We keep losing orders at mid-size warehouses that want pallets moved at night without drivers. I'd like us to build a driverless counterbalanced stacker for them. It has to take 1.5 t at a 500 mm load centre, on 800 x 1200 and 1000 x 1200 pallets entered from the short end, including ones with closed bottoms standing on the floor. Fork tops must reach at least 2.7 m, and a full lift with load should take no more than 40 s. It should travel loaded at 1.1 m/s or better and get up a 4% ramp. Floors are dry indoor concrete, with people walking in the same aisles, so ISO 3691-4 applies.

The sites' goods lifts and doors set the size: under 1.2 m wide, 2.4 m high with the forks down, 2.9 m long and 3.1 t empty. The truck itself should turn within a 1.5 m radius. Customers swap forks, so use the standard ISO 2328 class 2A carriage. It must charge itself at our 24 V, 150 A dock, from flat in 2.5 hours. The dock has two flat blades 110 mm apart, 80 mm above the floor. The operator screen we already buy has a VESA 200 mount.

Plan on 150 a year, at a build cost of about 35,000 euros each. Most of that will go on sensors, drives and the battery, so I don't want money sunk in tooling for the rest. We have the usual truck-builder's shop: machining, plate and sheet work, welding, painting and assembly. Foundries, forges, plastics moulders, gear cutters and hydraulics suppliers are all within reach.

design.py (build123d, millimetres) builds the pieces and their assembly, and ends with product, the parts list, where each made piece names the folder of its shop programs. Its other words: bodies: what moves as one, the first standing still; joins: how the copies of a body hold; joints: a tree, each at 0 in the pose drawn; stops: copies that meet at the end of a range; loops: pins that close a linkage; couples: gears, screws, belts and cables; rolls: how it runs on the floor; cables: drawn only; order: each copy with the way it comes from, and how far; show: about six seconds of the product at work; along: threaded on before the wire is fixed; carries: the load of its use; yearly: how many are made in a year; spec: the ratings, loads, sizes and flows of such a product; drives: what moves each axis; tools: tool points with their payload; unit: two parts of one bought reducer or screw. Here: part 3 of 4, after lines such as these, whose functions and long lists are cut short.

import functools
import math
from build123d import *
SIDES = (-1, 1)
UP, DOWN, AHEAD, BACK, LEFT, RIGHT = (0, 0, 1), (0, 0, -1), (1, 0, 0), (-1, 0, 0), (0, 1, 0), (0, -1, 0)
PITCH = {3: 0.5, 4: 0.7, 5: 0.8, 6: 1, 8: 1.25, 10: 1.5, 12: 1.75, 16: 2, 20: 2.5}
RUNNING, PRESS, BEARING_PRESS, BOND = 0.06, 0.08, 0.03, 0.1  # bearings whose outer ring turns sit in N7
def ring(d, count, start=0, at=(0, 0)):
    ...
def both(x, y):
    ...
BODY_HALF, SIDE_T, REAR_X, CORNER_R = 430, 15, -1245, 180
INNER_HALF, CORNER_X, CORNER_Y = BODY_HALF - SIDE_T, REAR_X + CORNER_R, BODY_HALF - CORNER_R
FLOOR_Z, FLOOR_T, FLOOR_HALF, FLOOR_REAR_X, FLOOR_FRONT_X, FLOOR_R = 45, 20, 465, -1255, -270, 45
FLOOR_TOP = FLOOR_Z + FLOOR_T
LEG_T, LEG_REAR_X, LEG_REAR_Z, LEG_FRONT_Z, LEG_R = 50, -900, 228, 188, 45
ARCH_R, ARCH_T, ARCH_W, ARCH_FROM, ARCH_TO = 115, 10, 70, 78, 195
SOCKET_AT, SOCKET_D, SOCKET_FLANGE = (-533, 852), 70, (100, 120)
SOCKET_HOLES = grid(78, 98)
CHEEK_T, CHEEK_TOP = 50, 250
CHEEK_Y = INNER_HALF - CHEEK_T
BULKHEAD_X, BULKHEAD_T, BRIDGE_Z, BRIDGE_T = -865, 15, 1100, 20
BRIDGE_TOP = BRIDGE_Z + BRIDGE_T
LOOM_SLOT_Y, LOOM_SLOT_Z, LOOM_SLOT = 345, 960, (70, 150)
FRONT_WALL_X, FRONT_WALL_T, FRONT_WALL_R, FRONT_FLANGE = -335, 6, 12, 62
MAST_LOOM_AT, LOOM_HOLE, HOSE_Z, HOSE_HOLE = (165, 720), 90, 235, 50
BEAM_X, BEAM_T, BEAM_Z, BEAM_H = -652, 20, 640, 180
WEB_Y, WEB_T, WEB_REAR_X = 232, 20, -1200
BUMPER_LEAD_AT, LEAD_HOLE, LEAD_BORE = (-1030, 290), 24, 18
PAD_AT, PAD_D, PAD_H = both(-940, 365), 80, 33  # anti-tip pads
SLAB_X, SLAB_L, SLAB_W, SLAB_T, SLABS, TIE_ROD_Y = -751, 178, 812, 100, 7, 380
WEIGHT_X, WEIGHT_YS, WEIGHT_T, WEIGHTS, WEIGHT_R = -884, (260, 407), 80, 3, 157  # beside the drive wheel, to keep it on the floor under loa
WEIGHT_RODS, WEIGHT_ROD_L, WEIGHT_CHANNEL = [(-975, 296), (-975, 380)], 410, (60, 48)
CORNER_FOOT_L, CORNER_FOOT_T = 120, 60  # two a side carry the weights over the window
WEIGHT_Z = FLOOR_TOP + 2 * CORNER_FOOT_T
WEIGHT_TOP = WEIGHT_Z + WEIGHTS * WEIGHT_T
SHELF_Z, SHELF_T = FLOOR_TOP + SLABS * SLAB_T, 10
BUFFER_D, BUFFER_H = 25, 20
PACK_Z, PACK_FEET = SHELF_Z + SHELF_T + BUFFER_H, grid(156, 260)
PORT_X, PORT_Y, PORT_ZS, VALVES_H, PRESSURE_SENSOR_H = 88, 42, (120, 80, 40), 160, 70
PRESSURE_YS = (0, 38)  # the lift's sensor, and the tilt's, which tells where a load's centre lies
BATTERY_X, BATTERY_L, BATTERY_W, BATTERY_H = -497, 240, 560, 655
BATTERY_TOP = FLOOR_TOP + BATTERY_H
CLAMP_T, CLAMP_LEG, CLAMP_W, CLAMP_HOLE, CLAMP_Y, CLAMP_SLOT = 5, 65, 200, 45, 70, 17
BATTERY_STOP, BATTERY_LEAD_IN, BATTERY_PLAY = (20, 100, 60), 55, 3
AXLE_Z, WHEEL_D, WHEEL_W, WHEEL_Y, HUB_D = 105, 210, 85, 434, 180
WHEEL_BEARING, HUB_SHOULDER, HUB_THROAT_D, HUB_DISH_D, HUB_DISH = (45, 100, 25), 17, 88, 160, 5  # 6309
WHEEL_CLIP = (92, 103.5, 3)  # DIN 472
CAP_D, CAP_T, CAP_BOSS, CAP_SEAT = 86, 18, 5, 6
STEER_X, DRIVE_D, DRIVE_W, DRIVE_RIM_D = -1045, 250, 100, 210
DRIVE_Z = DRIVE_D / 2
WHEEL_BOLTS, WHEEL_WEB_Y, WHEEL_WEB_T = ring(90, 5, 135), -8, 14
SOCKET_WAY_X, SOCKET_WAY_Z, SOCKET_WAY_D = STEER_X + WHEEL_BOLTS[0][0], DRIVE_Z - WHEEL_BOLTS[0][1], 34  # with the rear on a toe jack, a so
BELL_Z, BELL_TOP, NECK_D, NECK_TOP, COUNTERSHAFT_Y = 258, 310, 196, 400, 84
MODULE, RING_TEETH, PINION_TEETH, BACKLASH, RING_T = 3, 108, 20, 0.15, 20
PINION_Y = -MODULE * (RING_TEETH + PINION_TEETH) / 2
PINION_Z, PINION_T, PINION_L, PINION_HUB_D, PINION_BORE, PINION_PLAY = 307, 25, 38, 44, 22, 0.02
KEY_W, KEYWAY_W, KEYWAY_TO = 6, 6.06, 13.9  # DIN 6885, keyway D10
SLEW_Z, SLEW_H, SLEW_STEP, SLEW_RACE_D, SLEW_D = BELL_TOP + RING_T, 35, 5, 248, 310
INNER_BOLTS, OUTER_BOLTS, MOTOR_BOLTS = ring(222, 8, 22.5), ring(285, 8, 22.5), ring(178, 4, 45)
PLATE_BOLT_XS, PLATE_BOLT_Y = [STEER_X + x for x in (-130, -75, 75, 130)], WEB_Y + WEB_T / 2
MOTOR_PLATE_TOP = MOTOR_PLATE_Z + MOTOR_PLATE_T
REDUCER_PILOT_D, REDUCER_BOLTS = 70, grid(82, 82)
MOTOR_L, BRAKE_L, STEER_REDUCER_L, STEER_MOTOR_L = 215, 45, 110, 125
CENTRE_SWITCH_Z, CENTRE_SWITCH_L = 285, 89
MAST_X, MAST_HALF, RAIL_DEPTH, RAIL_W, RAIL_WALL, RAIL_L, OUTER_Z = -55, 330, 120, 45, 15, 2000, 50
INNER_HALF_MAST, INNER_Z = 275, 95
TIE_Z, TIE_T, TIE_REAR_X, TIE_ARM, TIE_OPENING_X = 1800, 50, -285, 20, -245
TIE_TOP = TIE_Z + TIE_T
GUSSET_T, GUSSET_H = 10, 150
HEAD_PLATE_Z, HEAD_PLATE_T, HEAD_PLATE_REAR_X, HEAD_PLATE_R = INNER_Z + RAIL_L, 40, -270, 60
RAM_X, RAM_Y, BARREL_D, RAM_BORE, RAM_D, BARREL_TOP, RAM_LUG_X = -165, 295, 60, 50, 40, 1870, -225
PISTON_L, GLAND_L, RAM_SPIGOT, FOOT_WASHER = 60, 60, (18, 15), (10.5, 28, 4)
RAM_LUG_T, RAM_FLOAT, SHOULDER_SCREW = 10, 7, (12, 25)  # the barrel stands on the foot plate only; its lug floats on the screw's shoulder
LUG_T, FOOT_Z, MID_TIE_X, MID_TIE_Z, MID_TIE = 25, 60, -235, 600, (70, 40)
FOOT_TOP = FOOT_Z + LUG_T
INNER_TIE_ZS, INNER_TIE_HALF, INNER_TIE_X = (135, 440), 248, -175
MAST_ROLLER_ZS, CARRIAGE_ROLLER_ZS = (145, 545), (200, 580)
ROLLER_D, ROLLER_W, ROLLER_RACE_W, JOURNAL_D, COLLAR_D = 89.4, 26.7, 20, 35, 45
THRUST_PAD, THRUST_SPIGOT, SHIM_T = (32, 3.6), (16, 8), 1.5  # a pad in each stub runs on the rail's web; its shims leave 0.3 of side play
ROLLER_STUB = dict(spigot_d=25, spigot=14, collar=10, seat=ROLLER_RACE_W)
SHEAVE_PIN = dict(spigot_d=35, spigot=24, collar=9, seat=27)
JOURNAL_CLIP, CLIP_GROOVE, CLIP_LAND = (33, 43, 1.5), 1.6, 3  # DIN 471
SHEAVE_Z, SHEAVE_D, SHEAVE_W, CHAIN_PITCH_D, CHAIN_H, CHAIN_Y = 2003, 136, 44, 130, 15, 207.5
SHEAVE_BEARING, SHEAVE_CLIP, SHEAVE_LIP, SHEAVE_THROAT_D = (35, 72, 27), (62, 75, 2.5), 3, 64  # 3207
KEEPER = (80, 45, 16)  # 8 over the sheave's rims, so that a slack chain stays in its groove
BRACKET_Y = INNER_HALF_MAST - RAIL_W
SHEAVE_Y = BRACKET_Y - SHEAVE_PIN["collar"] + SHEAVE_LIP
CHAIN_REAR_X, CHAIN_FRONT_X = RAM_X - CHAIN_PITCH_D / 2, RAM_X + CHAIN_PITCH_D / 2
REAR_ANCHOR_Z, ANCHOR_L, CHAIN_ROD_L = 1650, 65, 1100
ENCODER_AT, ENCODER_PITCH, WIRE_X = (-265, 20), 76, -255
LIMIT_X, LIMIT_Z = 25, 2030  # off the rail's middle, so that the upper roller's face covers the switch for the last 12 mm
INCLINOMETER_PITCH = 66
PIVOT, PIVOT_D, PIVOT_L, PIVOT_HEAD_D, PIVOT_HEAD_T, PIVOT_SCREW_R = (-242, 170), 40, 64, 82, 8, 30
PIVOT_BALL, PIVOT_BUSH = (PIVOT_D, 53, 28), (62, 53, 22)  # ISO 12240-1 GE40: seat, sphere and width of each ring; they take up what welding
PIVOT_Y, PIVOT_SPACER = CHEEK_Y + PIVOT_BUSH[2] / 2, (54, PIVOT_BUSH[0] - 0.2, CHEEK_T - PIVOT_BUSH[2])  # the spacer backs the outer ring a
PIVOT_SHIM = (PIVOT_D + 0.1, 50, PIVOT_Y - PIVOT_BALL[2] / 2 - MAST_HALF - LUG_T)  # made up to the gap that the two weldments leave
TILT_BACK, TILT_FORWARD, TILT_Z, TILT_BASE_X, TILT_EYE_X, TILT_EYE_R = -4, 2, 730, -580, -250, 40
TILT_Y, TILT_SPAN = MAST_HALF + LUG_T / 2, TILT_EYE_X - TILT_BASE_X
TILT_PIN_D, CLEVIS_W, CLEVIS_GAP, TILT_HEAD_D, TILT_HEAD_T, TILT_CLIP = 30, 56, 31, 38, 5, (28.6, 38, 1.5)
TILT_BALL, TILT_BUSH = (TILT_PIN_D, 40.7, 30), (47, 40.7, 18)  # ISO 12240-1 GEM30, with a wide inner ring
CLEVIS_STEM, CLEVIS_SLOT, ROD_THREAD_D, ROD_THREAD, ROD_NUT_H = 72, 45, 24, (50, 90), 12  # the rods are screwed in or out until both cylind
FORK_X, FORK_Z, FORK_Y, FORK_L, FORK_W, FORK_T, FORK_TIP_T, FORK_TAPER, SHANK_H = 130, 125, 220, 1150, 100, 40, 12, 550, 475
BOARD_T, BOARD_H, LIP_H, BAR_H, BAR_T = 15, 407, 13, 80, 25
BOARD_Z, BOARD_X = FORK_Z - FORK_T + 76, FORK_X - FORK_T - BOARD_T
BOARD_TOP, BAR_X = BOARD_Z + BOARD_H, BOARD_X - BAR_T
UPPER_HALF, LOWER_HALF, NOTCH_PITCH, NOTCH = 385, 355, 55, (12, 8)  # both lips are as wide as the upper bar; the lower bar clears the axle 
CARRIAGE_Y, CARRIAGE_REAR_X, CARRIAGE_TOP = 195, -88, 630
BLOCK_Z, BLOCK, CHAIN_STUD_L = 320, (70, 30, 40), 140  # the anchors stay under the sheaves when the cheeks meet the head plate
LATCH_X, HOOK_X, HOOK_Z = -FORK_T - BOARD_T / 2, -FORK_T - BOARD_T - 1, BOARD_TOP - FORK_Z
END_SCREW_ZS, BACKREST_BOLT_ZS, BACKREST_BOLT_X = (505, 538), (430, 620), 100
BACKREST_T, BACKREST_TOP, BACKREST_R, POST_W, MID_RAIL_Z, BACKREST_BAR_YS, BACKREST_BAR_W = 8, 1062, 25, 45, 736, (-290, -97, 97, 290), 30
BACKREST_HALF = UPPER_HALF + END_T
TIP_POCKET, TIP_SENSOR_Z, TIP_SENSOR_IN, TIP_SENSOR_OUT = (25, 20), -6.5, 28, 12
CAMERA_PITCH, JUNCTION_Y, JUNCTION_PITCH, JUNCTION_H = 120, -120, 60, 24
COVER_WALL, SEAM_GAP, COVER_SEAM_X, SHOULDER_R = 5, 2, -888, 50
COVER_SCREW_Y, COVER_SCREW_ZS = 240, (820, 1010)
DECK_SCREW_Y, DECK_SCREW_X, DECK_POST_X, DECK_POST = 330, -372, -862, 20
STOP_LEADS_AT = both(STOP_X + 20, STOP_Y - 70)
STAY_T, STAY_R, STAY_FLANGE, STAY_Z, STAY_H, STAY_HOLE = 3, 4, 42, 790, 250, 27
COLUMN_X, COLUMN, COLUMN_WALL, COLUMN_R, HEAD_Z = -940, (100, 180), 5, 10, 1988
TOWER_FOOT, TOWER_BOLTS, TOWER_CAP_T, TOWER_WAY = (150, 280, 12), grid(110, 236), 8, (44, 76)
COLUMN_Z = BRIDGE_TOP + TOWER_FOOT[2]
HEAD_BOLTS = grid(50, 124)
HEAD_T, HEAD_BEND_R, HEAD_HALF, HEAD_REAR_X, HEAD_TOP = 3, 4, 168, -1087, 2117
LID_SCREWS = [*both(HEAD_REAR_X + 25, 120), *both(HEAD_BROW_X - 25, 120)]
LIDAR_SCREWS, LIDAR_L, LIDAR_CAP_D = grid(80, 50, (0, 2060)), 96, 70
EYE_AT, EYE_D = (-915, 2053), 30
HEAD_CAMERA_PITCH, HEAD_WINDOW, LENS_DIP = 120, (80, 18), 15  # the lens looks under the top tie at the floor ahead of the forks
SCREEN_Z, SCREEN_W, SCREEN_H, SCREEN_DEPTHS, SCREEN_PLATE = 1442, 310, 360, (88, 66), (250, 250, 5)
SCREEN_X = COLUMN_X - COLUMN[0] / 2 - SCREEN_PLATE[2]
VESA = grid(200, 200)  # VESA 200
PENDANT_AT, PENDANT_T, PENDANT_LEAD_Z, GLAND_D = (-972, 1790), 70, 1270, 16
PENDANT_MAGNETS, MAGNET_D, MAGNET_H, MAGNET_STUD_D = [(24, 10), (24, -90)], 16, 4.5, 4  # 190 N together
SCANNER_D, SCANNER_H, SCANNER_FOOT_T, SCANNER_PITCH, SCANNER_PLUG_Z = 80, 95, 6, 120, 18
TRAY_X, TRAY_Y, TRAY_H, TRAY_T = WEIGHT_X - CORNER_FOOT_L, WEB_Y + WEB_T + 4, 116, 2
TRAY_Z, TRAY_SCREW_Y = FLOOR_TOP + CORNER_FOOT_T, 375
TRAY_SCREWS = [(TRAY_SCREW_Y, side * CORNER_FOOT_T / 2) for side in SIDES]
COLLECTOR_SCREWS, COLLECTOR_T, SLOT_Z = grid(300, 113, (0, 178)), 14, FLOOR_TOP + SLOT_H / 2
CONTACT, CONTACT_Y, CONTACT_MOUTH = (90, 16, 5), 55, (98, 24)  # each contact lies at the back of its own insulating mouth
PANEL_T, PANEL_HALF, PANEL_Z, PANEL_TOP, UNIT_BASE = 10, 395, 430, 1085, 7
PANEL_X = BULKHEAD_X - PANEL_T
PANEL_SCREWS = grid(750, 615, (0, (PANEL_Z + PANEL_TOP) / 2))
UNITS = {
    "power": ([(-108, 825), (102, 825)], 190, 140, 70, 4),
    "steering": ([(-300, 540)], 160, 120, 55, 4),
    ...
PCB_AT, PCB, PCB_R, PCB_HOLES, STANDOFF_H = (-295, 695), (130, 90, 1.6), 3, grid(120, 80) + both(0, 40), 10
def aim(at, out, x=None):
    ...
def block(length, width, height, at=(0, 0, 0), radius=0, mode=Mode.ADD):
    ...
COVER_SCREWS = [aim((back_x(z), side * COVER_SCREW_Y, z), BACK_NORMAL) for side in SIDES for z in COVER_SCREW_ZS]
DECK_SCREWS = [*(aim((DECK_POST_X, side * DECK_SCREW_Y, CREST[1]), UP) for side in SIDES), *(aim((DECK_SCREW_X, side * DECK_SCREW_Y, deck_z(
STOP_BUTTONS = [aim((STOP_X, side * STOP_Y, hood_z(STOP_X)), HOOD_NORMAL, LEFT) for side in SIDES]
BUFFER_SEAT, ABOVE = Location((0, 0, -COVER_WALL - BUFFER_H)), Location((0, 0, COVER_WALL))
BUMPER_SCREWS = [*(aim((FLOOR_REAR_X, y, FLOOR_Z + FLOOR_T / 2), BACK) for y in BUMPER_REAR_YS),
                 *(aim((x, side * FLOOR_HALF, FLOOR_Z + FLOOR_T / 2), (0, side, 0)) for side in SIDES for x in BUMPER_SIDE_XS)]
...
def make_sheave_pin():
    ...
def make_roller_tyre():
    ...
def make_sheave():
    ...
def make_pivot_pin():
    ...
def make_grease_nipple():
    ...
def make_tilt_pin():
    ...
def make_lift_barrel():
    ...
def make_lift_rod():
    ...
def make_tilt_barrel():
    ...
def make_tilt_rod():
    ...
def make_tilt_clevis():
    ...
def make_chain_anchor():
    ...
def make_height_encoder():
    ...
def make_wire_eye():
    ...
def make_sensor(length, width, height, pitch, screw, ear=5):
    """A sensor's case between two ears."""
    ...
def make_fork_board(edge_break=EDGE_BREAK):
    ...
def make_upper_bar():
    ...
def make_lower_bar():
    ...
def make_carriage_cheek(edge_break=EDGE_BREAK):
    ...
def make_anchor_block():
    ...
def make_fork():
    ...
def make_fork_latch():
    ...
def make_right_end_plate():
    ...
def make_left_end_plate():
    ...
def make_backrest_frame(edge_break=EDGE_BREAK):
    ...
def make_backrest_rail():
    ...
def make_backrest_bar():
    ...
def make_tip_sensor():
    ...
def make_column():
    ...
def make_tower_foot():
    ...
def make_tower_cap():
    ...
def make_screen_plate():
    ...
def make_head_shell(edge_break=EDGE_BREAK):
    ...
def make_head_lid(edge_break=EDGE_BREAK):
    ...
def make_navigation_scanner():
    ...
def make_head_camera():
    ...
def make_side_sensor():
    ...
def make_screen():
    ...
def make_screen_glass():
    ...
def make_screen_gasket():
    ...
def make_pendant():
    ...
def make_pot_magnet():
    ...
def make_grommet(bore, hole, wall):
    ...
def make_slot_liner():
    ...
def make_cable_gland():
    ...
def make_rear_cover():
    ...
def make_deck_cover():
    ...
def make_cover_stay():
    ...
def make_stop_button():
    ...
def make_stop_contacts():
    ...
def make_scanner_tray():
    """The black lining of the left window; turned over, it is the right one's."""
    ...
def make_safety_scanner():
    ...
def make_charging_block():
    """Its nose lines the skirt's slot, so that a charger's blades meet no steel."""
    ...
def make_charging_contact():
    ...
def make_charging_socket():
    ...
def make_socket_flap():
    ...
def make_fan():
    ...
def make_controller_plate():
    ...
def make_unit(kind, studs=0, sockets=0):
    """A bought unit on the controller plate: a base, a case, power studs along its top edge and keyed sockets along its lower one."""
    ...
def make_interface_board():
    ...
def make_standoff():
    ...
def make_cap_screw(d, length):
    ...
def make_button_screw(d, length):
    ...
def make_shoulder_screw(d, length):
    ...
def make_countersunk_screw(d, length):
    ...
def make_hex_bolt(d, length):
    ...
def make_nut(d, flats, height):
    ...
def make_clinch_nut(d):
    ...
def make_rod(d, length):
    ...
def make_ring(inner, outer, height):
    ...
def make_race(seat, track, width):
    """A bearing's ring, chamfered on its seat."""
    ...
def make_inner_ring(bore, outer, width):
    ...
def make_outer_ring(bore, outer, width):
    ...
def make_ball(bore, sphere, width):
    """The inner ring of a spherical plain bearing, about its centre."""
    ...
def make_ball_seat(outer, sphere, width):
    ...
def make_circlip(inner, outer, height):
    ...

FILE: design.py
def make_key():
    with BuildPart() as key:
        block(KEY_W, KEY_W, 28, (PINION_BORE / 2 - 0.5, 0, 0))
    return key.part


# Places
def flanks(y, thickness, x=0, z=0):
    """Right and left places of a plate sketched in (x, z), with its inner face at y."""
    return [Location((x, -y, z), (90, 0, 0)), Location((x, y + thickness, z), (90, 0, 0))]


def outward(x, y, z, along=AHEAD):
    return [aim((x, side * y, z), (0, side, 0), along) for side in SIDES]


def inward(x, y, z):
    return [aim((x, side * y, z), (0, -side, 0), AHEAD) for side in SIDES]


def rear_corners(z, height=0):
    """Right and left places of a piece that is drawn for the left rear corner, and turned over for the right one."""
    return [aim((0, 0, z + height), DOWN, AHEAD), at(z=z)]


def across(x):
    """The place of a plate sketched in (y, z), with its rear face at x."""
    return Location(Plane.YZ.offset(x))


def on_panel(y, z, out=0):
    return aim((PANEL_X - out, y, z), BACK, RIGHT)


def at(x=0, y=0, z=0, turn=0):
    return Location((x, y, z), (0, 0, turn))


def row(piece, places, lift=0):
    return [piece.moved(TRUCK * place * at(z=lift)) for place in places]


TRUCK = at(turn=90)
STEERING, DRIVE_AXLE, GEARMOTOR = at(STEER_X), aim((STEER_X, 0, DRIVE_Z), LEFT, AHEAD), at(STEER_X, PINION_Y, MOTOR_PLATE_TOP)
PINION = at(STEER_X, PINION_Y, PINION_Z, 180 / PINION_TEETH)
LOAD_WHEELS = outward(0, WHEEL_Y, AXLE_Z)
WHEEL_BEARINGS = [wheel * at(z=HUB_SHOULDER + k * WHEEL_BEARING[2]) for wheel in LOAD_WHEELS for k in (0, 1)]
ROLLERS = [*(place for z in MAST_ROLLER_ZS for place in outward(MAST_X, INNER_HALF_MAST, z)), *(place for z in CARRIAGE_ROLLER_ZS for place in outward(MAST_X, CARRIAGE_Y + LUG_T, z))]
ROLLER_SEAT, ROLLER_CLIP_Z = ROLLER_STUB["collar"], ROLLER_STUB["collar"] + ROLLER_STUB["seat"]
ROLLER_END = ROLLER_CLIP_Z + CLIP_GROOVE + CLIP_LAND
LIMIT_SWITCHES = [aim((MAST_X - side * LIMIT_X, side * MAST_HALF, LIMIT_Z), (0, side, 0), AHEAD) for side in SIDES]
SHEAVES, SHEAVE_PINS = inward(RAM_X, SHEAVE_Y, SHEAVE_Z), inward(RAM_X, BRACKET_Y, SHEAVE_Z)
TILT_PINS = [place for x in (TILT_BASE_X, TILT_EYE_X) for place in outward(x, TILT_Y - CLEVIS_W / 2, TILT_Z)]
TILT_RODS, PIVOTS = [aim((x, y, TILT_Z), RIGHT, AHEAD) for x, y in both(TILT_EYE_X, TILT_Y)], outward(PIVOT[0], PIVOT_Y, PIVOT[1])
RAM_FEET = [aim((x, y, FOOT_Z), DOWN) for x, y in both(RAM_X, RAM_Y)]
REAR_CHAINS, FRONT_CHAINS = [at(x, y) for x, y in both(CHAIN_REAR_X, CHAIN_Y)], [at(x, y) for x, y in both(CHAIN_FRONT_X, CHAIN_Y)]
FRONT_ANCHOR_Z, NUT_H = BLOCK_Z + BLOCK[2] + 42, 14.8
ANCHORS = [*(place * at(z=REAR_ANCHOR_Z) for place in REAR_CHAINS), *(place * at(z=FRONT_ANCHOR_Z) for place in FRONT_CHAINS)]
CHAIN_NUTS = [*(place * at(z=z) for z in (MID_TIE_Z - NUT_H, MID_TIE_Z + MID_TIE[1]) for place in REAR_CHAINS), *(place * at(z=z) for z in (BLOCK_Z - NUT_H, BLOCK_Z + BLOCK[2]) for place in FRONT_CHAINS)]
FORKS = flanks(FORK_Y - FORK_W / 2, FORK_W, FORK_X, FORK_Z)
TRAY_SCREW_PLACES = [aim((TRAY_X, side * y, TRAY_Z + z), BACK) for side in SIDES for y, z in TRAY_SCREWS]
PACK, TIE_RODS = at(SLAB_X, 0, PACK_Z), [at(x, y) for x, y in both(SLAB_X, TIE_ROD_Y)]
BATTERY_STOPS = [at(BATTERY_X, 0, FLOOR_TOP, turn) * at(size / 2 + BATTERY_PLAY) for turn, size in zip(range(0, 360, 90), (BATTERY_L, BATTERY_W) * 2)]
SCREEN = aim((SCREEN_X, 0, SCREEN_Z), BACK, RIGHT)
SCREEN_FACE = SCREEN * aim((0, 0, sum(SCREEN_DEPTHS) / 2), (0, SCREEN_DEPTHS[0] - SCREEN_DEPTHS[1], SCREEN_H), AHEAD)
SIDE_PORTS = outward(SOCKET_AT[0], BODY_HALF, SOCKET_AT[1])
SIDE_SENSORS = outward(EYE_AT[0], HEAD_HALF, EYE_AT[1])
PENDANT = flanks(COLUMN[1] / 2, PENDANT_T, *PENDANT_AT)[1]
PALLET_CAMERA, JUNCTION = (at(BAR_X + BAR_T / 2, y, BOARD_Z + BAR_H) for y in (0, JUNCTION_Y))

if __name__ == "__main__":
    assembly = Compound(children=[
        TRUCK * at(z=FLOOR_Z) * make_floor_plate(),  # Floor plate-1
        *row(make_side_plate(), flanks(INNER_HALF, SIDE_T)),  # Side plate
        TRUCK * make_rear_skirt(),  # Rear skirt-1
        *row(make_leg(), flanks(BODY_HALF, LEG_T)),  # Leg
        *row(make_wheel_arch(), [place * at(turn=ARCH_FROM) for place in flanks(BODY_HALF, ARCH_W, z=AXLE_Z)]),  # Wheel arch
        *row(make_axle_cheek(), flanks(CHEEK_Y, CHEEK_T)),  # Axle cheek
        *row(make_stub_axle(), outward(0, BODY_HALF, AXLE_Z)),  # Stub axle
        TRUCK * across(BULKHEAD_X) * make_rear_bulkhead(),  # Rear bulkhead-1
        TRUCK * make_front_wall(),  # Front wall-1
        *row(make_grommet(40, HOSE_HOLE, FRONT_WALL_T), HOSE_WAYS),  # Hose grommet
        TRUCK * LOOM_WAY * make_grommet(80, LOOM_HOLE, FRONT_WALL_T),  # Loom grommet-1
        *row(make_drive_web(), flanks(WEB_Y, WEB_T)),  # Drive web
        TRUCK * at(z=BRIDGE_Z) * make_tower_bridge(),  # Tower bridge-1
        *row(make_deck_post(), [at(x, y, BRIDGE_TOP) for x, y in both(DECK_POST_X, DECK_SCREW_Y)]),  # Deck post
        TRUCK * across(BEAM_X) * make_tilt_beam(),  # Tilt beam-1
        *row(make_tilt_lug(), flanks(MAST_HALF, LUG_T, TILT_BASE_X, TILT_Z)),  # Tilt lug
        *row(make_battery_stop(), BATTERY_STOPS),  # Battery stop
        *row(make_grommet(LEAD_BORE, LEAD_HOLE, FLOOR_T), [at(*BUMPER_LEAD_AT, FLOOR_TOP), *(at(x, y, BRIDGE_TOP) for x, y in STOP_LEADS_AT)]),  # Cable bush
        *row(make_pivot_spacer(), PIVOTS, PIVOT_BUSH[2] / 2),  # Pivot spacer
        *row(make_ball_seat(*PIVOT_BUSH), PIVOTS),  # Pivot bush
        *row(make_ball(*PIVOT_BALL), PIVOTS),  # Pivot ball
        *row(make_anti_tip_pad(), [aim((x, y, FLOOR_Z), DOWN) for x, y in PAD_AT]),  # Anti-tip pad
        *row(make_cap_screw(12, 30), [aim((x, y, FLOOR_Z), DOWN) for x, y in PAD_AT], PAD_H - 18),  # Pad screw
        TRUCK * make_bumper(),  # Bumper-1

        *row(make_cap_screw(6, 20), BUMPER_SCREWS, 8),  # Bumper screw

        *row(make_wheel_hub(), LOAD_WHEELS),  # Wheel hub
        *row(make_tyre(WHEEL_D, HUB_D + BOND, WHEEL_W), LOAD_WHEELS),  # Load tyre
        *row(make_inner_ring(*WHEEL_BEARING), WHEEL_BEARINGS),  # Wheel bearing inner
        *row(make_outer_ring(*WHEEL_BEARING), WHEEL_BEARINGS),  # Wheel bearing outer
        *row(make_circlip(*WHEEL_CLIP), LOAD_WHEELS, HUB_SHOULDER + 2 * WHEEL_BEARING[2]),  # Wheel circlip
        *row(make_hub_cap(), LOAD_WHEELS, HUB_SHOULDER + 2 * WHEEL_BEARING[2]),  # Hub cap
        *row(make_cap_screw(12, 30), LOAD_WHEELS, HUB_SHOULDER + 2 * WHEEL_BEARING[2] + CAP_SEAT),  # Hub screw

        TRUCK * aim((STEER_X, 0, MOTOR_PLATE_TOP), DOWN, LEFT) * make_motor_plate(),  # Motor plate-1
        *row(make_cap_screw(10, 50), [at(x, side * PLATE_BOLT_Y, MOTOR_PLATE_TOP) for side in SIDES for x in PLATE_BOLT_XS]),  # Plate screw
        TRUCK * STEERING * make_gearbox_case(),  # Gearbox case-1
        TRUCK * STEERING * make_gearbox_input(),  # Gearbox input-1
        TRUCK * at(STEER_X, COUNTERSHAFT_Y) * make_gearbox_countershaft(),  # Gearbox countershaft-1
        TRUCK * DRIVE_AXLE * make_gearbox_output(),  # Gearbox output-1
        TRUCK * DRIVE_AXLE * make_drive_wheel(),  # Drive wheel-1
        TRUCK * DRIVE_AXLE * at(z=-DRIVE_W / 2) * make_tyre(DRIVE_D, DRIVE_RIM_D + BOND, DRIVE_W),  # Drive tyre-1
        *row(make_hex_bolt(12, 30), [DRIVE_AXLE * aim((x, y, WHEEL_WEB_Y - WHEEL_WEB_T), DOWN) for x, y in WHEEL_BOLTS]),  # Wheel bolt
        TRUCK * at(STEER_X, 0, BELL_TOP) * make_ring_gear(),  # Ring gear-1
        TRUCK * at(STEER_X, 0, SLEW_Z) * make_slewing_inner_ring(),  # Slewing inner ring-1
        TRUCK * at(STEER_X, 0, SLEW_Z) * make_slewing_outer_ring(),  # Slewing outer ring-1
        *row(make_cap_screw(10, 70), [at(STEER_X + x, y, SLEW_Z + SLEW_H) for x, y in INNER_BOLTS]),  # Inner ring screw
        *row(make_cap_screw(10, 50), [at(STEER_X + x, y, MOTOR_PLATE_TOP) for x, y in OUTER_BOLTS]),  # Outer ring screw
        TRUCK * at(STEER_X, 0, NECK_TOP) * make_traction_stator(),  # Traction stator-1
        TRUCK * at(STEER_X, 0, NECK_TOP) * make_traction_rotor(),  # Traction rotor-1
        TRUCK * at(STEER_X, 0, NECK_TOP + MOTOR_L) * make_brake(),  # Brake-1
        TRUCK * at(STEER_X, 0, NECK_TOP + MOTOR_L + BRAKE_L) * make_shaft_encoder(24),  # Traction encoder-1
        *row(make_cap_screw(8, 25), [at(STEER_X + x, y, NECK_TOP + 12) for x, y in MOTOR_BOLTS]),  # Motor screw
        TRUCK * GEARMOTOR * make_steering_reducer(),  # Steering reducer-1
        TRUCK * GEARMOTOR * at(turn=180 / PINION_TEETH) * make_steering_output(),  # Steering output-1
        TRUCK * GEARMOTOR * at(z=STEER_REDUCER_L, turn=-90) * make_steering_motor(),  # Steering motor-1
        TRUCK * GEARMOTOR * at(z=STEER_REDUCER_L) * make_steering_rotor(),  # Steering rotor-1
        TRUCK * GEARMOTOR * at(z=STEER_REDUCER_L + STEER_MOTOR_L, turn=-90) * make_shaft_encoder(14),  # Steering encoder-1
        *row(make_cap_screw(8, 25), [GEARMOTOR * at(x, y, 12) for x, y in REDUCER_BOLTS]),  # Reducer screw
        TRUCK * PINION * make_steering_pinion(),  # Steering pinion-1
        TRUCK * PINION * at(z=6) * make_key(),  # Pinion key-1
        TRUCK * PINION * at(z=-3) * make_ring(9, 28, 3),  # Pinion washer-1
        TRUCK * PINION * aim((0, 0, -3), DOWN) * make_cap_screw(8, 20),  # Pinion screw-1
        TRUCK * aim((STEER_X, WEB_Y + WEB_T, CENTRE_SWITCH_Z), LEFT) * make_proximity_switch(CENTRE_SWITCH_L),  # Centre switch-1

        *row(make_counterweight_slab(), [at(SLAB_X, 0, FLOOR_TOP + k * SLAB_T) for k in range(SLABS)]),  # Counterweight slab
        *row(make_rod(20, 760), TIE_RODS, FLOOR_Z + 760),  # Tie rod
        TRUCK * at(SLAB_X, 0, SHELF_Z) * make_pump_shelf(),  # Pump shelf-1
        *row(make_ring(21, 37, 3), TIE_RODS, SHELF_Z + SHELF_T),  # Tie washer
        *row(make_nut(20, 30, 18), TIE_RODS, SHELF_Z + SHELF_T + 3),  # Tie nut
        *row(make_corner_foot(), [place for z in (FLOOR_TOP, TRAY_Z) for place in rear_corners(z, CORNER_FOOT_T)]),  # Corner foot
        *row(make_corner_weight(), [place for k in range(WEIGHTS) for place in rear_corners(WEIGHT_Z + k * WEIGHT_T, WEIGHT_T)]),  # Corner weight
        *row(make_rod(16, WEIGHT_ROD_L), [at(x, y) for x, y in WEIGHT_ROD_SPOTS], FLOOR_Z + 2 + WEIGHT_ROD_L),  # Corner rod
        *row(make_ring(17, 30, 3), [at(x, y) for x, y in WEIGHT_ROD_SPOTS], WEIGHT_TOP),  # Corner washer
        *row(make_nut(16, 24, NUT_H), [at(x, y) for x, y in WEIGHT_ROD_SPOTS], WEIGHT_TOP + 3),  # Corner nut
        *row(make_buffer(), [*(PACK * at(x, y, -BUFFER_H) for x, y in PACK_FEET), *(spot * BUFFER_SEAT for spot in COVER_SCREWS + DECK_SCREWS)]),  # Buffer
        TRUCK * PACK * make_valve_block(),  # Valve block-1
        *row(make_pressure_sensor(), [PACK * at(0, y, VALVES_H) for y in PRESSURE_YS]),  # Pressure sensor
        TRUCK * PACK * aim((0, -55, 85), RIGHT, UP) * make_pump_motor(),  # Pump motor-1
        TRUCK * PACK * at(0, 55, 10) * make_oil_tank(),  # Oil tank-1
        *row(make_cap_screw(6, 12), [PACK * at(x, y, 4) for x, y in PACK_FEET]),  # Pack screw
        TRUCK * at(BATTERY_X, 0, FLOOR_TOP) * make_battery(),  # Battery-1
        TRUCK * at(BEAM_X + BEAM_T, 0, BATTERY_TOP) * make_battery_clamp(),  # Battery clamp-1
        *row(make_cap_screw(8, 20), [*(at(x, y, BATTERY_TOP) for x, y in both(BEAM_X + BEAM_T + CLAMP_HOLE, CLAMP_Y)), *(aim((x, y, BATTERY_TOP + CLAMP_HOLE), AHEAD) for x, y in both(BEAM_X + BEAM_T, CLAMP_Y))], CLAMP_T),  # Clamp screw

        *row(make_outer_rail(), [at(MAST_X, side * MAST_HALF, OUTER_Z, 90 + 90 * side) for side in SIDES]),  # Outer rail
        TRUCK * at(z=TIE_Z) * make_top_tie(),  # Top tie-1
        *row(make_gusset(), flanks(MAST_HALF, GUSSET_T, z=TIE_TOP)),  # Gusset
        TRUCK * at(MID_TIE_X, 0, MID_TIE_Z) * make_middle_tie(),  # Middle tie-1
        *row(make_tilt_bracket(), flanks(MAST_HALF, LUG_T)),  # Tilt bracket
        *row(make_foot_lug(), flanks(MAST_HALF, LUG_T)),  # Foot lug
        TRUCK * at(z=FOOT_Z) * make_foot_plate(),  # Foot plate-1
        *row(make_ring(*PIVOT_SHIM), outward(PIVOT[0], MAST_HALF + LUG_T, PIVOT[1])),  # Pivot shim
        *row(make_pivot_pin(), outward(PIVOT[0], MAST_HALF, PIVOT[1], UP)),  # Pivot pin
        *row(make_cap_screw(8, 25), [aim((x, side * MAST_HALF, z), (0, -side, 0)) for side in SIDES for x, z in ring(2 * PIVOT_SCREW_R, 2, 90, PIVOT)], PIVOT_HEAD_T),  # Pivot screw
        *row(make_grease_nipple(), inward(PIVOT[0], MAST_HALF, PIVOT[1]), PIVOT_HEAD_T),  # Grease nipple
        *row(make_tilt_barrel(), [aim((x, y, TILT_Z), RIGHT, AHEAD) for x, y in both(TILT_BASE_X, TILT_Y)]),  # Tilt barrel
        *row(make_tilt_rod(), TILT_RODS),  # Tilt rod
        *row(make_nut(ROD_THREAD_D, 36, ROD_NUT_H), [rod * aim((-CLEVIS_STEM, 0, 0), BACK) for rod in TILT_RODS]),  # Tilt nut
        *row(make_tilt_clevis(), TILT_RODS),  # Tilt clevis
        *row(make_ball_seat(*TILT_BUSH), TILT_PINS, CLEVIS_W / 2),  # Tilt bush
        *row(make_ball(*TILT_BALL), TILT_PINS, CLEVIS_W / 2),  # Tilt ball
        *row(make_tilt_pin(), TILT_PINS),  # Tilt pin
        *row(make_circlip(*TILT_CLIP), TILT_PINS, CLEVIS_W + 0.25),  # Tilt circlip
        *row(make_lift_barrel(), [at(x, y) for x, y in both(RAM_X, RAM_Y)]),  # Lift barrel
        *row(make_lift_rod(), [at(x, y) for x, y in both(RAM_X, RAM_Y)]),  # Lift rod
        *row(make_shoulder_screw(*SHOULDER_SCREW), [at(x, y, TIE_TOP) for x, y in both(RAM_LUG_X, RAM_Y)]),  # Barrel screw
        *row(make_ring(*FOOT_WASHER), RAM_FEET),  # Foot washer
        *row(make_cap_screw(10, 30), RAM_FEET, FOOT_WASHER[2]),  # Foot screw
        *row(make_hex_bolt(16, 70), [at(x, y, HEAD_PLATE_Z + HEAD_PLATE_T) for x, y in both(RAM_X, RAM_Y)]),  # Rod bolt
        *row(make_proximity_switch(RAIL_WALL), LIMIT_SWITCHES),  # Limit switch
        TRUCK * at(*ENCODER_AT, TIE_TOP) * make_height_encoder(),  # Height encoder-1
        TRUCK * aim((WIRE_X, ENCODER_AT[1], HEAD_PLATE_Z), DOWN) * make_wire_eye(),  # Wire eye-1
        TRUCK * at(MID_TIE_X, 0, MID_TIE_Z + MID_TIE[1]) * make_sensor(44, 48, 28, INCLINOMETER_PITCH, 5),  # Inclinometer-1
        *row(make_cap_screw(5, 16), [*(at(ENCODER_AT[0], ENCODER_AT[1] + side * ENCODER_PITCH / 2, TIE_TOP) for side in SIDES), *(at(x, y, MID_TIE_Z + MID_TIE[1]) for x, y in both(MID_TIE_X, INCLINOMETER_PITCH / 2))], 5),  # Sensor screw

        *row(make_inner_rail(), [at(MAST_X, side * INNER_HALF_MAST, INNER_Z, 90 + 90 * side) for side in SIDES]),  # Inner rail
        TRUCK * at(z=HEAD_PLATE_Z) * make_head_plate(),  # Head plate-1
        *row(make_inner_tie(), [at(z=z) for z in INNER_TIE_ZS]),  # Inner tie
        *row(make_sheave_bracket(), flanks(BRACKET_Y, LUG_T)),  # Sheave bracket
        *row(make_sheave_pin(), SHEAVE_PINS),  # Sheave pin
        *row(make_chain_keeper(), [at(x, y, HEAD_PLATE_Z - KEEPER[2]) for x, y in both(RAM_X, SHEAVE_Y - SHEAVE_W / 2)]),  # Chain keeper
        *row(make_sheave(), SHEAVES),  # Sheave
        *row(make_inner_ring(*SHEAVE_BEARING), SHEAVES, SHEAVE_LIP),  # Sheave bearing inner
        *row(make_outer_ring(*SHEAVE_BEARING), SHEAVES, SHEAVE_LIP),  # Sheave bearing outer
        *row(make_circlip(*SHEAVE_CLIP), SHEAVES, SHEAVE_LIP + SHEAVE_BEARING[2]),  # Sheave circlip
        *row(make_roller_stub(), ROLLERS),  # Roller stub
        *row(make_race(JOURNAL_D / 2, 26, ROLLER_RACE_W), ROLLERS, ROLLER_SEAT),  # Roller inner
        *row(make_roller_tyre(), ROLLERS, ROLLER_SEAT),  # Roller
        *row(make_ring(THRUST_SPIGOT[0] + 0.2, THRUST_PAD[0], SHIM_T), ROLLERS, ROLLER_END),  # Roller shim
        *row(make_thrust_pad(), ROLLERS, ROLLER_END + SHIM_T),  # Thrust pad
        *row(make_circlip(*JOURNAL_CLIP), [*(place * at(z=ROLLER_CLIP_Z) for place in ROLLERS), *(place * at(z=SHEAVE_PIN["collar"] + SHEAVE_PIN["seat"]) for place in SHEAVE_PINS)]),  # Journal circlip
        *row(make_rod(16, CHAIN_ROD_L), REAR_CHAINS, REAR_ANCHOR_Z + 28),  # Chain rod
        *row(make_rod(16, CHAIN_STUD_L), FRONT_CHAINS, FRONT_ANCHOR_Z + 28),  # Chain stud
        *row(make_chain_anchor(), ANCHORS),  # Chain anchor
        *row(make_nut(16, 24, NUT_H), ANCHORS, -NUT_H),  # Lock nut
        *row(make_nut(16, 24, NUT_H), CHAIN_NUTS),  # Chain nut

        TRUCK * across(BOARD_X) * make_fork_board(),  # Fork board-1
        TRUCK * at(BAR_X + BAR_T / 2, 0, BOARD_TOP - BAR_H) * make_upper_bar(),  # Upper bar-1
        TRUCK * at(BAR_X + BAR_T / 2, 0, BOARD_Z + LIP_H) * make_lower_bar(),  # Lower bar-1
        *row(make_carriage_cheek(), flanks(CARRIAGE_Y, LUG_T)),  # Carriage cheek
        *row(make_anchor_block(), [at(x, y, BLOCK_Z) for x, y in both(MAST_X, CHAIN_Y)]),  # Anchor block
        *row(make_fork(), FORKS),  # Fork
        *row(make_fork_latch(), [at(x, y, FORK_Z + SHANK_H) for x, y in both(FORK_X + LATCH_X, FORK_Y)]),  # Fork latch
        TRUCK * aim((0, -UPPER_HALF, 0), RIGHT, AHEAD) * make_right_end_plate(),  # Right end plate-1
        TRUCK * aim((0, UPPER_HALF, 0), LEFT, BACK) * make_left_end_plate(),  # Left end plate-1
        *row(make_countersunk_screw(10, 30), [aim((BAR_X + BAR_T / 2, side * BACKREST_HALF, z), (0, side, 0)) for side in SIDES for z in END_SCREW_ZS]),  # End screw
        TRUCK * make_backrest_frame(),  # Backrest frame-1
        TRUCK * at(FORK_X - POST_W / 2, 0, MID_RAIL_Z) * make_backrest_rail(),  # Backrest rail-1
        *row(make_backrest_bar(), [at(FORK_X - POST_W / 2, y, MID_RAIL_Z + BACKREST_T) for y in BACKREST_BAR_YS]),  # Backrest bar
        *row(make_hex_bolt(12, 20), [aim((BACKREST_BOLT_X, side * BACKREST_HALF, z), (0, side, 0)) for side in SIDES for z in BACKREST_BOLT_ZS], BACKREST_T),  # Backrest bolt
        TRUCK * PALLET_CAMERA * make_sensor(24, 96, 50, CAMERA_PITCH, 6),  # Pallet camera-1
        *row(make_cap_screw(6, 16), [PALLET_CAMERA * at(x, y, 5) for x, y in both(0, CAMERA_PITCH / 2)]),  # Camera screw
        *row(make_tip_sensor(), [fork * TIP_SEAT for fork in FORKS]),  # Tip sensor
        TRUCK * JUNCTION * make_sensor(24, 40, JUNCTION_H, JUNCTION_PITCH, 6),  # Tip junction-1
        *row(make_cap_screw(6, 16), [JUNCTION * at(x, y, 5) for x, y in both(0, JUNCTION_PITCH / 2)]),  # Junction screw

        TRUCK * at(COLUMN_X, 0, BRIDGE_TOP) * make_tower_foot(),  # Tower foot-1
        TRUCK * at(COLUMN_X, 0, COLUMN_Z) * make_column(),  # Column-1
        TRUCK * at(COLUMN_X, 0, HEAD_Z - TOWER_CAP_T) * make_tower_cap(),  # Tower cap-1
        TRUCK * SCREEN * at(z=-SCREEN_PLATE[2]) * make_screen_plate(),  # Screen plate-1
        *row(make_cap_screw(12, 30), [at(COLUMN_X + x, y, COLUMN_Z) for x, y in TOWER_BOLTS]),  # Tower screw
        TRUCK * make_head_shell(),  # Head shell-1
        *row(make_cap_screw(8, 12), [at(COLUMN_X + x, y, HEAD_Z + HEAD_T) for x, y in HEAD_BOLTS]),  # Head screw
        *row(make_clinch_nut(5), [aim((x, y, HEAD_TOP - 2 * HEAD_T), DOWN) for x, y in LID_SCREWS]),  # Lid nut
        TRUCK * make_head_lid(),  # Head lid-1
        TRUCK * make_navigation_scanner(),  # Navigation scanner-1
        TRUCK * HEAD_CAMERA * at(z=-HEAD_T) * make_head_camera(),  # Head camera-1
        *row(make_button_screw(5, 12), [*(aim((HEAD_REAR_X, y, z), BACK) for y, z in LIDAR_SCREWS), *(HEAD_CAMERA * at(side * HEAD_CAMERA_PITCH / 2) for side in SIDES), *(at(x, y, HEAD_TOP) for x, y in LID_SCREWS)]),  # Lid screw
        *row(make_side_sensor(), SIDE_SENSORS),  # Side sensor
        *row(make_nut(EYE_D, 36, 5), SIDE_SENSORS, -HEAD_T - 5),  # Side sensor nut
        TRUCK * SCREEN * make_screen(),  # Screen-1
        TRUCK * SCREEN_FACE * make_screen_gasket(),  # Screen gasket-1
        TRUCK * SCREEN_FACE * make_screen_glass(),  # Screen glass-1
        *row(make_cap_screw(6, 16), [SCREEN * aim((x, y, -SCREEN_PLATE[2]), DOWN) for x, y in VESA]),  # Screen screw
        TRUCK * PENDANT * make_pendant(),  # Pendant-1
        *row(make_pot_magnet(), [PENDANT * at(x, y, PENDANT_T - MAGNET_H) for x, y in PENDANT_MAGNETS]),  # Pendant magnet
        TRUCK * aim((COLUMN_X, COLUMN[1] / 2, PENDANT_LEAD_Z), LEFT) * make_cable_gland(),  # Pendant gland-1
        TRUCK * SCREEN * at(z=-SCREEN_PLATE[2]) * make_grommet(LEAD_BORE, LEAD_HOLE, COLUMN_WALL),  # Screen grommet-1

        TRUCK * across(PANEL_X) * make_controller_plate(),  # Controller plate-1
        *row(make_cap_screw(8, 20), [on_panel(y, z) for y, z in PANEL_SCREWS]),  # Panel screw
        *row(make_slot_liner(), [on_panel(side * LOOM_SLOT_Y, LOOM_SLOT_Z) for side in SIDES]),  # Slot liner
        TRUCK * on_panel(*UNITS["power"][0][0]) * make_unit("power", 5, 4),  # Traction controller-1
        TRUCK * on_panel(*UNITS["power"][0][1]) * make_unit("power", 5, 4),  # Pump controller-1
        TRUCK * on_panel(*UNITS["steering"][0][0]) * make_unit("steering", 5, 4),  # Steering controller-1
        TRUCK * on_panel(*UNITS["contactor"][0][0]) * make_unit("contactor", 2, 1),  # Main contactor-1
        TRUCK * on_panel(*UNITS["fuse"][0][0]) * make_unit("fuse", 2),  # Main fuse-1
        TRUCK * on_panel(*UNITS["converter"][0][0]) * make_unit("converter", 2, 5),  # Converter-1
        TRUCK * on_panel(*UNITS["branch"][0][0]) * make_unit("branch", 2),  # Steering fuse-1
        TRUCK * on_panel(*UNITS["branch"][0][1]) * make_unit("branch", 2),  # Control fuse-1
        TRUCK * on_panel(*UNITS["branch"][0][2]) * make_unit("branch", 2, 1),  # Precharge relay-1
        TRUCK * on_panel(*UNITS["computer"][0][0]) * make_unit("computer", 0, 8),  # Navigation computer-1
        TRUCK * on_panel(*UNITS["safety"][0][0]) * make_unit("safety", 0, 20),  # Safety controller-1
        *row(make_cap_screw(6, 16), [on_panel(y, z, UNIT_BASE) for y, z in UNIT_SCREWS]),  # Unit screw
        *row(make_standoff(), [on_panel(y, z) for y, z in PCB_SCREWS]),  # Standoff
        TRUCK * on_panel(*PCB_AT, STANDOFF_H) * make_interface_board(),  # Interface board-1
        *row(make_button_screw(3, 6), [on_panel(y, z, STANDOFF_H + PCB[2]) for y, z in PCB_SCREWS]),  # Board screw
        *row(make_scanner_tray(), rear_corners(TRAY_Z)),  # Scanner tray
        *row(make_cap_screw(6, 12), TRAY_SCREW_PLACES, TRAY_T),  # Tray screw
        *row(make_grommet(0, SOCKET_WAY_D, TRAY_T), [tray * TRAY_WAY for tray in rear_corners(TRAY_Z)]),  # Tray grommet
        *row(make_safety_scanner(), SCANNERS),  # Safety scanner
        *row(make_cap_screw(6, 20), SCANNER_SCREWS, SCANNER_FOOT_T),  # Scanner screw
        TRUCK * across(REAR_X + SIDE_T) * make_charging_block(),  # Charging block-1
        *row(make_charging_contact(), [across(REAR_X + SIDE_T) * at(side * CONTACT_Y, SLOT_Z) for side in SIDES]),  # Charging contact
        *row(make_button_screw(8, 25), [aim((REAR_X, y, z), BACK) for y, z in COLLECTOR_SCREWS]),  # Skirt screw
        TRUCK * SIDE_PORTS[0] * make_charging_socket(),  # Charging socket-1
        TRUCK * SIDE_PORTS[0] * at(z=4) * make_socket_flap(),  # Socket flap-1
        TRUCK * SIDE_PORTS[1] * make_fan(),  # Fan-1
        *row(make_button_screw(5, 12), [port * at(x, y, 4) for port in SIDE_PORTS for x, y in SOCKET_HOLES]),  # Socket screw

        *row(make_cover_stay(), [at(y=side * COVER_SCREW_Y) for side in SIDES]),  # Cover stay
        *row(make_clinch_nut(6), [spot * BUFFER_SEAT * aim((0, 0, -STAY_T), DOWN) for spot in COVER_SCREWS]),  # Stay nut
        *row(make_cap_screw(6, 12), [on_panel(y, z, STAY_T) for y, z in STAY_SCREWS]),  # Stay screw
        TRUCK * make_rear_cover(),  # Rear cover-1
        TRUCK * make_deck_cover(),  # Deck cover-1
        *row(make_button_screw(6, 12), COVER_SCREWS + DECK_SCREWS),  # Cover screw
        *row(make_stop_button(), STOP_BUTTONS),  # Stop button
        *row(make_stop_contacts(), STOP_BUTTONS, -COVER_WALL),  # Stop contacts
    ])

BLUE, RED, BLACK, SEAL, ZINC = "#48556e paint", "#ee3424 plastic", "#1e2026 plastic", "#c8a032 plastic", "zinc steel"
S355, S235, DC01, C45, CRMO = "structural steel S355", "mild steel S235", "steel DC01", "steel C45", "alloy steel 42CrMo4"


def made(material, finish, *names, **more):
    return {name: {"folder": name.lower().replace(" ", "_").replace("-", "_"), "material": material, "finish": finish, **more} for name in names}


def bought(name, finish, material="steel", grams=None, **more):
    return {"bought": name, "finish": finish, "material": material, **({"grams": grams} if grams else {}), **more}


def thread(d, places, depth, male=False, pitch=None):
    """Threads that start at each place and run against its z axis."""
    places = [p if isinstance(p, Location) else Location(p) for p in places]
    return [{"male": male, "d": d, "pitch": pitch or PITCH[d], "from": tuple(p.position), "to": tuple((p * at(z=-depth)).position)} for p in places]


def on_floor(entry):
    """The entry, with each point and direction turned as the truck stands."""
    if isinstance(entry, dict):
        return {key: on_floor(value) for key, value in entry.items()}
    if not isinstance(entry, (list, tuple)):
        return entry
    if len(entry) == 3 and all(isinstance(value, (int, float)) for value in entry):
        return (-entry[1], entry[0], entry[2])
    return [on_floor(item) for item in entry]


def copies(name, *numbers):
    return [f"{name}-{number}" for number in numbers]


def first(name, count):
    return copies(name, *range(1, count + 1))


def one(*names):
    return [f"{name}-1" for name in names]


def pair(*names):
    return [f"{name}-{number}" for name in names for number in (1, 2)]


def joined(kind, piece, *others):
    return [[piece, other, kind] for other in others]


def put(names, way=None, travel=100, **more):
    return {"put": [names] if isinstance(names, str) else names, **({"from": tuple(way), "travel": travel} if way else {}), **more}


def each(names, way, travel):
    return [put(name, way, travel) for name in names]


def group(name, steps, way=None, travel=100, **more):
    return [{"group": name, "steps": steps}, put("@" + name, way, travel, **more)]


def sideways(name, travel, start=1, count=1, way=1):
    """The right copies go in from the right and the left ones from the left; with way = -1, both from the middle."""
    return [put(copies(name, *range(start + k * count, start + (k + 1) * count)), (0, way * side, 0), travel) for k, side in enumerate(SIDES)]


GEARBOX = "helical-bevel drive gearbox 30:1, oil bath, taper rollers"
TRACTION = "AC traction motor 24 V 1.8 kW, 3000 rpm, with 32 N m spring brake and safety encoder"
STEERING_GEAR = "steering servo motor 24 V 0.4 kW with planetary reducer 50:1 and absolute safety encoder"
POWER_PACK = "hydraulic power pack 24 V 3 kW, 12 L/min, relief 11 MPa, with check, lift, lowering, tilt and load-holding valves, sensor ports on the cylinders' side of the lift and tilt-back lines, and 10 L of oil"
LIFT_RAM, TILT_RAM = "hydraulic lift cylinder 50/40 x 1500 with hose-burst valve and sintered rod-side breather", "hydraulic tilt cylinder 63/32 x 60 with a fixed and a screwed clevis"
PIVOT_BEARING, TILT_BEARING = "spherical plain bearing GE40 ES-2RS, 40 x 62 x 28", "spherical plain bearing GEM30, maintenance-free, 30 x 47 x 30"
SLEWING, MAST_ROLLER, DRIVE_WHEEL = "four-point slewing bearing 310 x 196 x 40, sealed", "mast roller bearing 35 x 89.4 x 26.7", "polyurethane drive wheel 250 x 100, five bolts"
COLLECTOR, SOCKET, PANEL_PC = "charging collector 24 V 150 A with steel inserts", "charging socket 24 V 150 A with flap", "operator touch panel 24 V 20 W with key switch, reset button and sounder"
# Screws in the wheels, the drive, the mast and the carriage go in with medium thread locker.
STANDARD = {
    "ISO4762 M5x16": ["Sensor screw"], "ISO4762 M6x12": ["Pack screw", "Stay screw", "Tray screw"], "ISO4762 M6x16": ["Camera screw", "Junction screw", "Screen screw", "Unit screw"],
    "ISO4762 M6x20": ["Bumper screw", "Scanner screw"], "ISO4762 M8x12": ["Head screw"], "ISO4762 M8x20": ["Pinion screw", "Clamp screw", "Panel screw"],
    "ISO4762 M8x25": ["Motor screw", "Reducer screw", "Pivot screw"], "ISO4762 M10x30": ["Foot screw"],
    "ISO4762 M10x50": ["Plate screw", "Outer ring screw"], "ISO4762 M10x70": ["Inner ring screw"], "ISO4762 M12x30": ["Pad screw", "Hub screw", "Tower screw"],
    "ISO7380 M3x6": ["Board screw"], "ISO7380 M5x12": ["Lid screw", "Socket screw"],
    "ISO7380 M6x12": ["Cover screw"], "ISO7380 M8x25": ["Skirt screw"], "ISO10642 M10x30": ["End screw"],
    "ISO4017 M12x20": ["Backrest bolt"], "ISO4017 M12x30": ["Wheel bolt"], "ISO4017 M16x70": ["Rod bolt"],
    "ROD M16x140": ["Chain stud"], "ROD M16x410": ["Corner rod"], "ROD M20x760": ["Tie rod"],
    "ISO4032 M16": ["Chain nut", "Corner nut"], "ISO4032 M20": ["Tie nut"], "ISO7089 M16": ["Corner washer"], "ISO7089 M20": ["Tie washer"],
    "CLINCH M5": ["Lid nut"], "CLINCH M6": ["Stay nut"], "GLAND M16": ["Pendant gland"],
}
BRIGHT = ("Bumper screw", "Tray screw", "Skirt screw", "Lid screw")
PIECES = {
    **made(S355, BLUE, "Side plate", "Leg", "Axle cheek", "Rear bulkhead", "Drive web", "Motor plate", "Tower bridge", "Tilt beam", "Tilt lug",
           "Outer rail", "Top tie", "Gusset", "Middle tie", "Tilt bracket", "Foot lug", "Foot plate", "Inner rail", "Head plate", "Inner tie", "Sheave bracket",
           "Fork board", "Upper bar", "Lower bar", "Carriage cheek", "Anchor block", "Stub axle", "Roller stub", "Sheave pin"),
    **made(S235, BLUE, "Rear skirt", "Wheel arch", "Front wall", "Counterweight slab", "Pump shelf", "Right end plate", "Left end plate", "Backrest frame", "Backrest rail", "Backrest bar",
           "Tower foot", "Column", "Tower cap", "Screen plate", "Battery clamp", "Battery stop", "Deck post", "Corner weight", "Corner foot", "Chain keeper"),
    **made(DC01, BLUE, "Head shell", "Head lid", "Cover stay"),
    **made(DC01, "#1e2026 paint", "Scanner tray"),
    **made(S235, "#2c303c paint", "Hub cap", "Anti-tip pad"),
    **made(C45, "#2c303c paint", "Wheel hub"),
    **made(C45, "blackened steel", "Sheave"),
    **made(CRMO, "blackened steel", "Ring gear", "Steering pinion", "Pivot pin", "Tilt pin"),
    **made(S235, "steel", "Pivot spacer"),
    **made("acetal (POM)", "white plastic", "Thrust pad"),
    **made("aluminium 6061-T6", "aluminium", "Controller plate"),
    **made("ABS", RED, "Rear cover", "Deck cover"),
    **made("FR4", "green plastic", "Interface board"),
    **made(S355, BLUE, "Floor plate", threads=thread(20, [(x, y, FLOOR_T) for x, y in both(SLAB_X, TIE_ROD_Y)], FLOOR_T) + thread(16, [(x, y, FLOOR_T) for x, y in WEIGHT_ROD_SPOTS], FLOOR_T)),
    **{name: {"bought": size, **({"finish": ZINC} if name in BRIGHT else {})} for size, names in STANDARD.items() for name in names},
    "Chain rod": {"bought": "ROD M16x1100", "finish": "blackened steel"},
    "Lock nut": {"bought": "ISO4032 M16", "finish": "blackened steel"},
    "Bumper": bought("safety contact edge 25 x 40, two-channel, on its rail, made up with corners", "black rubber", "rubber EPDM", 3000),
    "Load tyre": bought("polyurethane tyre 210 x 85 x 180, for bonding", "#d8623e plastic", "polyurethane", 1400),
    "Wheel bearing inner": bought("ball bearing 6309-2RS", "steel", grams=280),
    "Wheel bearing outer": bought("ball bearing 6309-2RS", "steel", grams=560),
    "Sheave bearing inner": bought("double-row ball bearing 3207-2RS", SEAL, grams=160),
    "Sheave bearing outer": bought("double-row ball bearing 3207-2RS", SEAL, grams=290),
    "Roller inner": bought(MAST_ROLLER, "steel", grams=180),
    "Roller": bought(MAST_ROLLER, "steel", grams=780),
    "Roller shim": bought("pack of shim rings 16 x 32, 1.5 mm", "steel"),
    "Pivot shim": bought("pack of shim rings DIN 988 40 x 50, 7 mm", "steel"),
    "Pivot ball": bought(PIVOT_BEARING, "blackened steel", grams=150),
    "Pivot bush": bought(PIVOT_BEARING, "blackened steel", grams=170),
    "Tilt ball": bought(TILT_BEARING, "chrome", grams=90),
    "Grease nipple": bought("grease nipple DIN 71412 M8 x 1.25", ZINC, threads=thread(8, [(0, 0, 0)], 5.5, True)),
    "Wheel circlip": bought("internal circlip DIN 472 100 x 3", "blackened steel", "spring steel", flexible=True),
    "Sheave circlip": bought("internal circlip DIN 472 72 x 2.5", "blackened steel", "spring steel", flexible=True),
    "Journal circlip": bought("external circlip DIN 471 35 x 1.5", "blackened steel", "spring steel", flexible=True),
    "Tilt circlip": bought("external circlip DIN 471 30 x 1.5", "blackened steel", "spring steel", flexible=True),
    "Tilt bush": bought(TILT_BEARING, "blackened steel", grams=80),
    "Barrel screw": bought("shoulder screw ISO 7379 12 x 25, M10", "blackened steel", threads=thread(10, [(0, 0, 0)], 16, True)),
    "Foot washer": bought("hardened washer DIN 6340 M10", ZINC),
    "Gearbox case": bought(GEARBOX, "#2c303c paint", "cast iron", 24000, threads=thread(10, [(x, y, BELL_TOP) for x, y in INNER_BOLTS], 19) + thread(8, [(x, y, NECK_TOP) for x, y in MOTOR_BOLTS], 20)),
    "Gearbox input": bought(GEARBOX, "steel", grams=600),
    "Gearbox countershaft": bought(GEARBOX, "steel", grams=2400),
    "Gearbox output": bought(GEARBOX, "steel", grams=4500, threads=thread(12, [(x, y, 9.8) for x, y in WHEEL_BOLTS], 9.8 - WHEEL_WEB_Y)),
    "Drive wheel": bought(DRIVE_WHEEL, "#2c303c paint", grams=8000),
    "Drive tyre": bought(DRIVE_WHEEL, "#d8623e plastic", "polyurethane", 1700),
    "Slewing inner ring": bought(SLEWING, "steel", grams=4600),
    "Slewing outer ring": bought(SLEWING, "steel", grams=7000, threads=thread(10, [(x, y, SLEW_STEP + SLEW_H) for x, y in OUTER_BOLTS], SLEW_H)),
    "Traction stator": bought(TRACTION, "aluminium", "aluminium", 14000),
    "Traction rotor": bought(TRACTION, "steel", grams=7500),
    "Brake": bought(TRACTION, ZINC, grams=4200),
    "Traction encoder": bought(TRACTION, BLACK, "plastic", 200),
    "Steering reducer": bought(STEERING_GEAR, "aluminium", grams=2800),
    "Steering output": bought(STEERING_GEAR, "steel", grams=1200, threads=thread(8, [aim((0, 0, PINION_Z + 1 - MOTOR_PLATE_TOP), DOWN)], 21)),
    "Steering motor": bought(STEERING_GEAR, "#1e2026 paint", "aluminium", 2000),
    "Steering rotor": bought(STEERING_GEAR, "steel", grams=900),
    "Steering encoder": bought(STEERING_GEAR, BLACK, "plastic", 200),
    "Pinion key": bought("parallel key DIN 6885 6 x 6 x 28", "steel"),
    "Pinion washer": bought("washer DIN 440 M8", ZINC),
    "Centre switch": bought("inductive proximity switch M12 x 1, 4 mm range, 24 V", "chrome", "brass", 60, threads=thread(12, [(0, 0, 0)], CENTRE_SWITCH_L, True, 1)),
    "Limit switch": bought("inductive safety switch M12 x 1, short, flush, 6 mm range, 24 V", "chrome", "brass", 25, threads=thread(12, [(0, 0, 0)], RAIL_WALL, True, 1)),
    "Buffer": bought("rubber buffer 25 x 20, M6 male and female", "black rubber", "rubber", 30, threads=thread(6, [(0, 0, 0)], 9, True) + thread(6, [(0, 0, BUFFER_H)], 11)),
    "Valve block": bought(POWER_PACK, "aluminium", "aluminium", 9500, threads=thread(12, [(0, y, VALVES_H) for y in PRESSURE_YS], 16, pitch=1.5)),
    "Pressure sensor": bought("two-channel safety pressure sensor 16 MPa, M12 x 1.5, 24 V", "chrome", grams=120, threads=thread(12, [(0, 0, 0)], 12, True, 1.5)),
    "Pump motor": bought(POWER_PACK, "#1e2026 paint", grams=17000),
    "Oil tank": bought(POWER_PACK, "white plastic", "HDPE", 9500),
    "Battery": bought("lithium iron phosphate battery 24 V 270 Ah with BMS, fuse, thermistors, switched charging port and plug", "#2c303c paint", grams=200000,
                      threads=thread(8, [(BEAM_X + BEAM_T + CLAMP_HOLE - BATTERY_X, side * CLAMP_Y, BATTERY_H) for side in SIDES], 18)),
    "Tilt barrel": bought(TILT_RAM, "#1e2026 paint", grams=3900),
    "Tilt rod": bought(TILT_RAM, "chrome", grams=1500, threads=thread(ROD_THREAD_D, [aim((-ROD_THREAD[0], 0, 0), AHEAD)], ROD_THREAD[1] - ROD_THREAD[0], True, 1.5)),
    "Tilt clevis": bought(TILT_RAM, ZINC, grams=1200, threads=thread(ROD_THREAD_D, [aim((-CLEVIS_STEM, 0, 0), BACK)], CLEVIS_STEM - CLEVIS_SLOT, pitch=1.5)),
    "Tilt nut": bought("thin nut ISO 8675 M24 x 1.5", ZINC, threads=thread(ROD_THREAD_D, [(0, 0, ROD_NUT_H)], ROD_NUT_H, pitch=1.5)),
    "Lift barrel": bought(LIFT_RAM, BLUE, grams=15000, threads=thread(10, [aim((0, 0, FOOT_TOP - RAM_SPIGOT[1]), DOWN)], 24)),
    "Lift rod": bought(LIFT_RAM, "chrome", grams=18000, threads=thread(16, [(0, 0, HEAD_PLATE_Z)], 36)),
    "Chain anchor": bought("leaf chain anchor M16 for LH1034 chain, with pin", "blackened steel", threads=thread(16, [aim((0, 0, 0), DOWN)], 32)),
    "Height encoder": bought("two-channel safety draw-wire encoder 2 m, 24 V", BLUE, "aluminium", 450),
    "Wire eye": bought("draw-wire end eye M6", ZINC, threads=thread(6, [(0, 0, 0)], 12, True)),
    "Inclinometer": bought("inclination sensor, CANopen, 24 V", BLACK, "aluminium", 150),
    "Fork": bought("forged fork arm 100 x 40 x 1150, ISO 2328 class 2A, 1000 kg at 500 mm, proved to ISO 2330, with pocket and bore for a tip sensor", "#343a4c paint", grams=47000,
                   threads=thread(12, [LATCH_SEAT], SHANK_H - HOOK_Z) + thread(8, [TIP_SEAT], TIP_SENSOR_IN + 4, pitch=1)),
    "Fork latch": bought("indexing plunger M12 with knob, 8 mm pin and stroke", BLACK, grams=70, threads=thread(12, [(0, 0, 0)], 30, True)),
    "Pallet camera": bought("3D pallet camera 24 V 8 W", BLACK, "aluminium", 400),
    "Tip sensor": bought("photoelectric sensor M8 x 1, 24 V, with test input", "chrome", grams=15, threads=thread(8, [(0, 0, 0)], TIP_SENSOR_IN, True, 1)),
    "Tip junction": bought("junction box for two sensors, 24 V", BLACK, "plastic", 60),
    "Navigation scanner": bought("360 degree navigation laser scanner 24 V 10 W", "#2c303c paint", "aluminium", 950,
                                 threads=thread(5, [aim((HEAD_REAR_X + HEAD_T, y, z), BACK) for y, z in LIDAR_SCREWS], 12)),
    "Head camera": bought("3D obstacle camera 24 V 6 W", BLACK, "aluminium", 250, threads=thread(5, [(side * HEAD_CAMERA_PITCH / 2, 0, 0) for side in SIDES], 12)),
    "Side sensor": bought("ultrasonic sensor M30 x 1.5, 24 V", "#2a2c22 plastic", "plastic", 80, threads=thread(EYE_D, [(0, 0, 0)], 45, True, 1.5)),
    "Side sensor nut": bought("lock nut M30 x 1.5", ZINC, threads=thread(EYE_D, [(0, 0, 5)], 5, False, 1.5)),
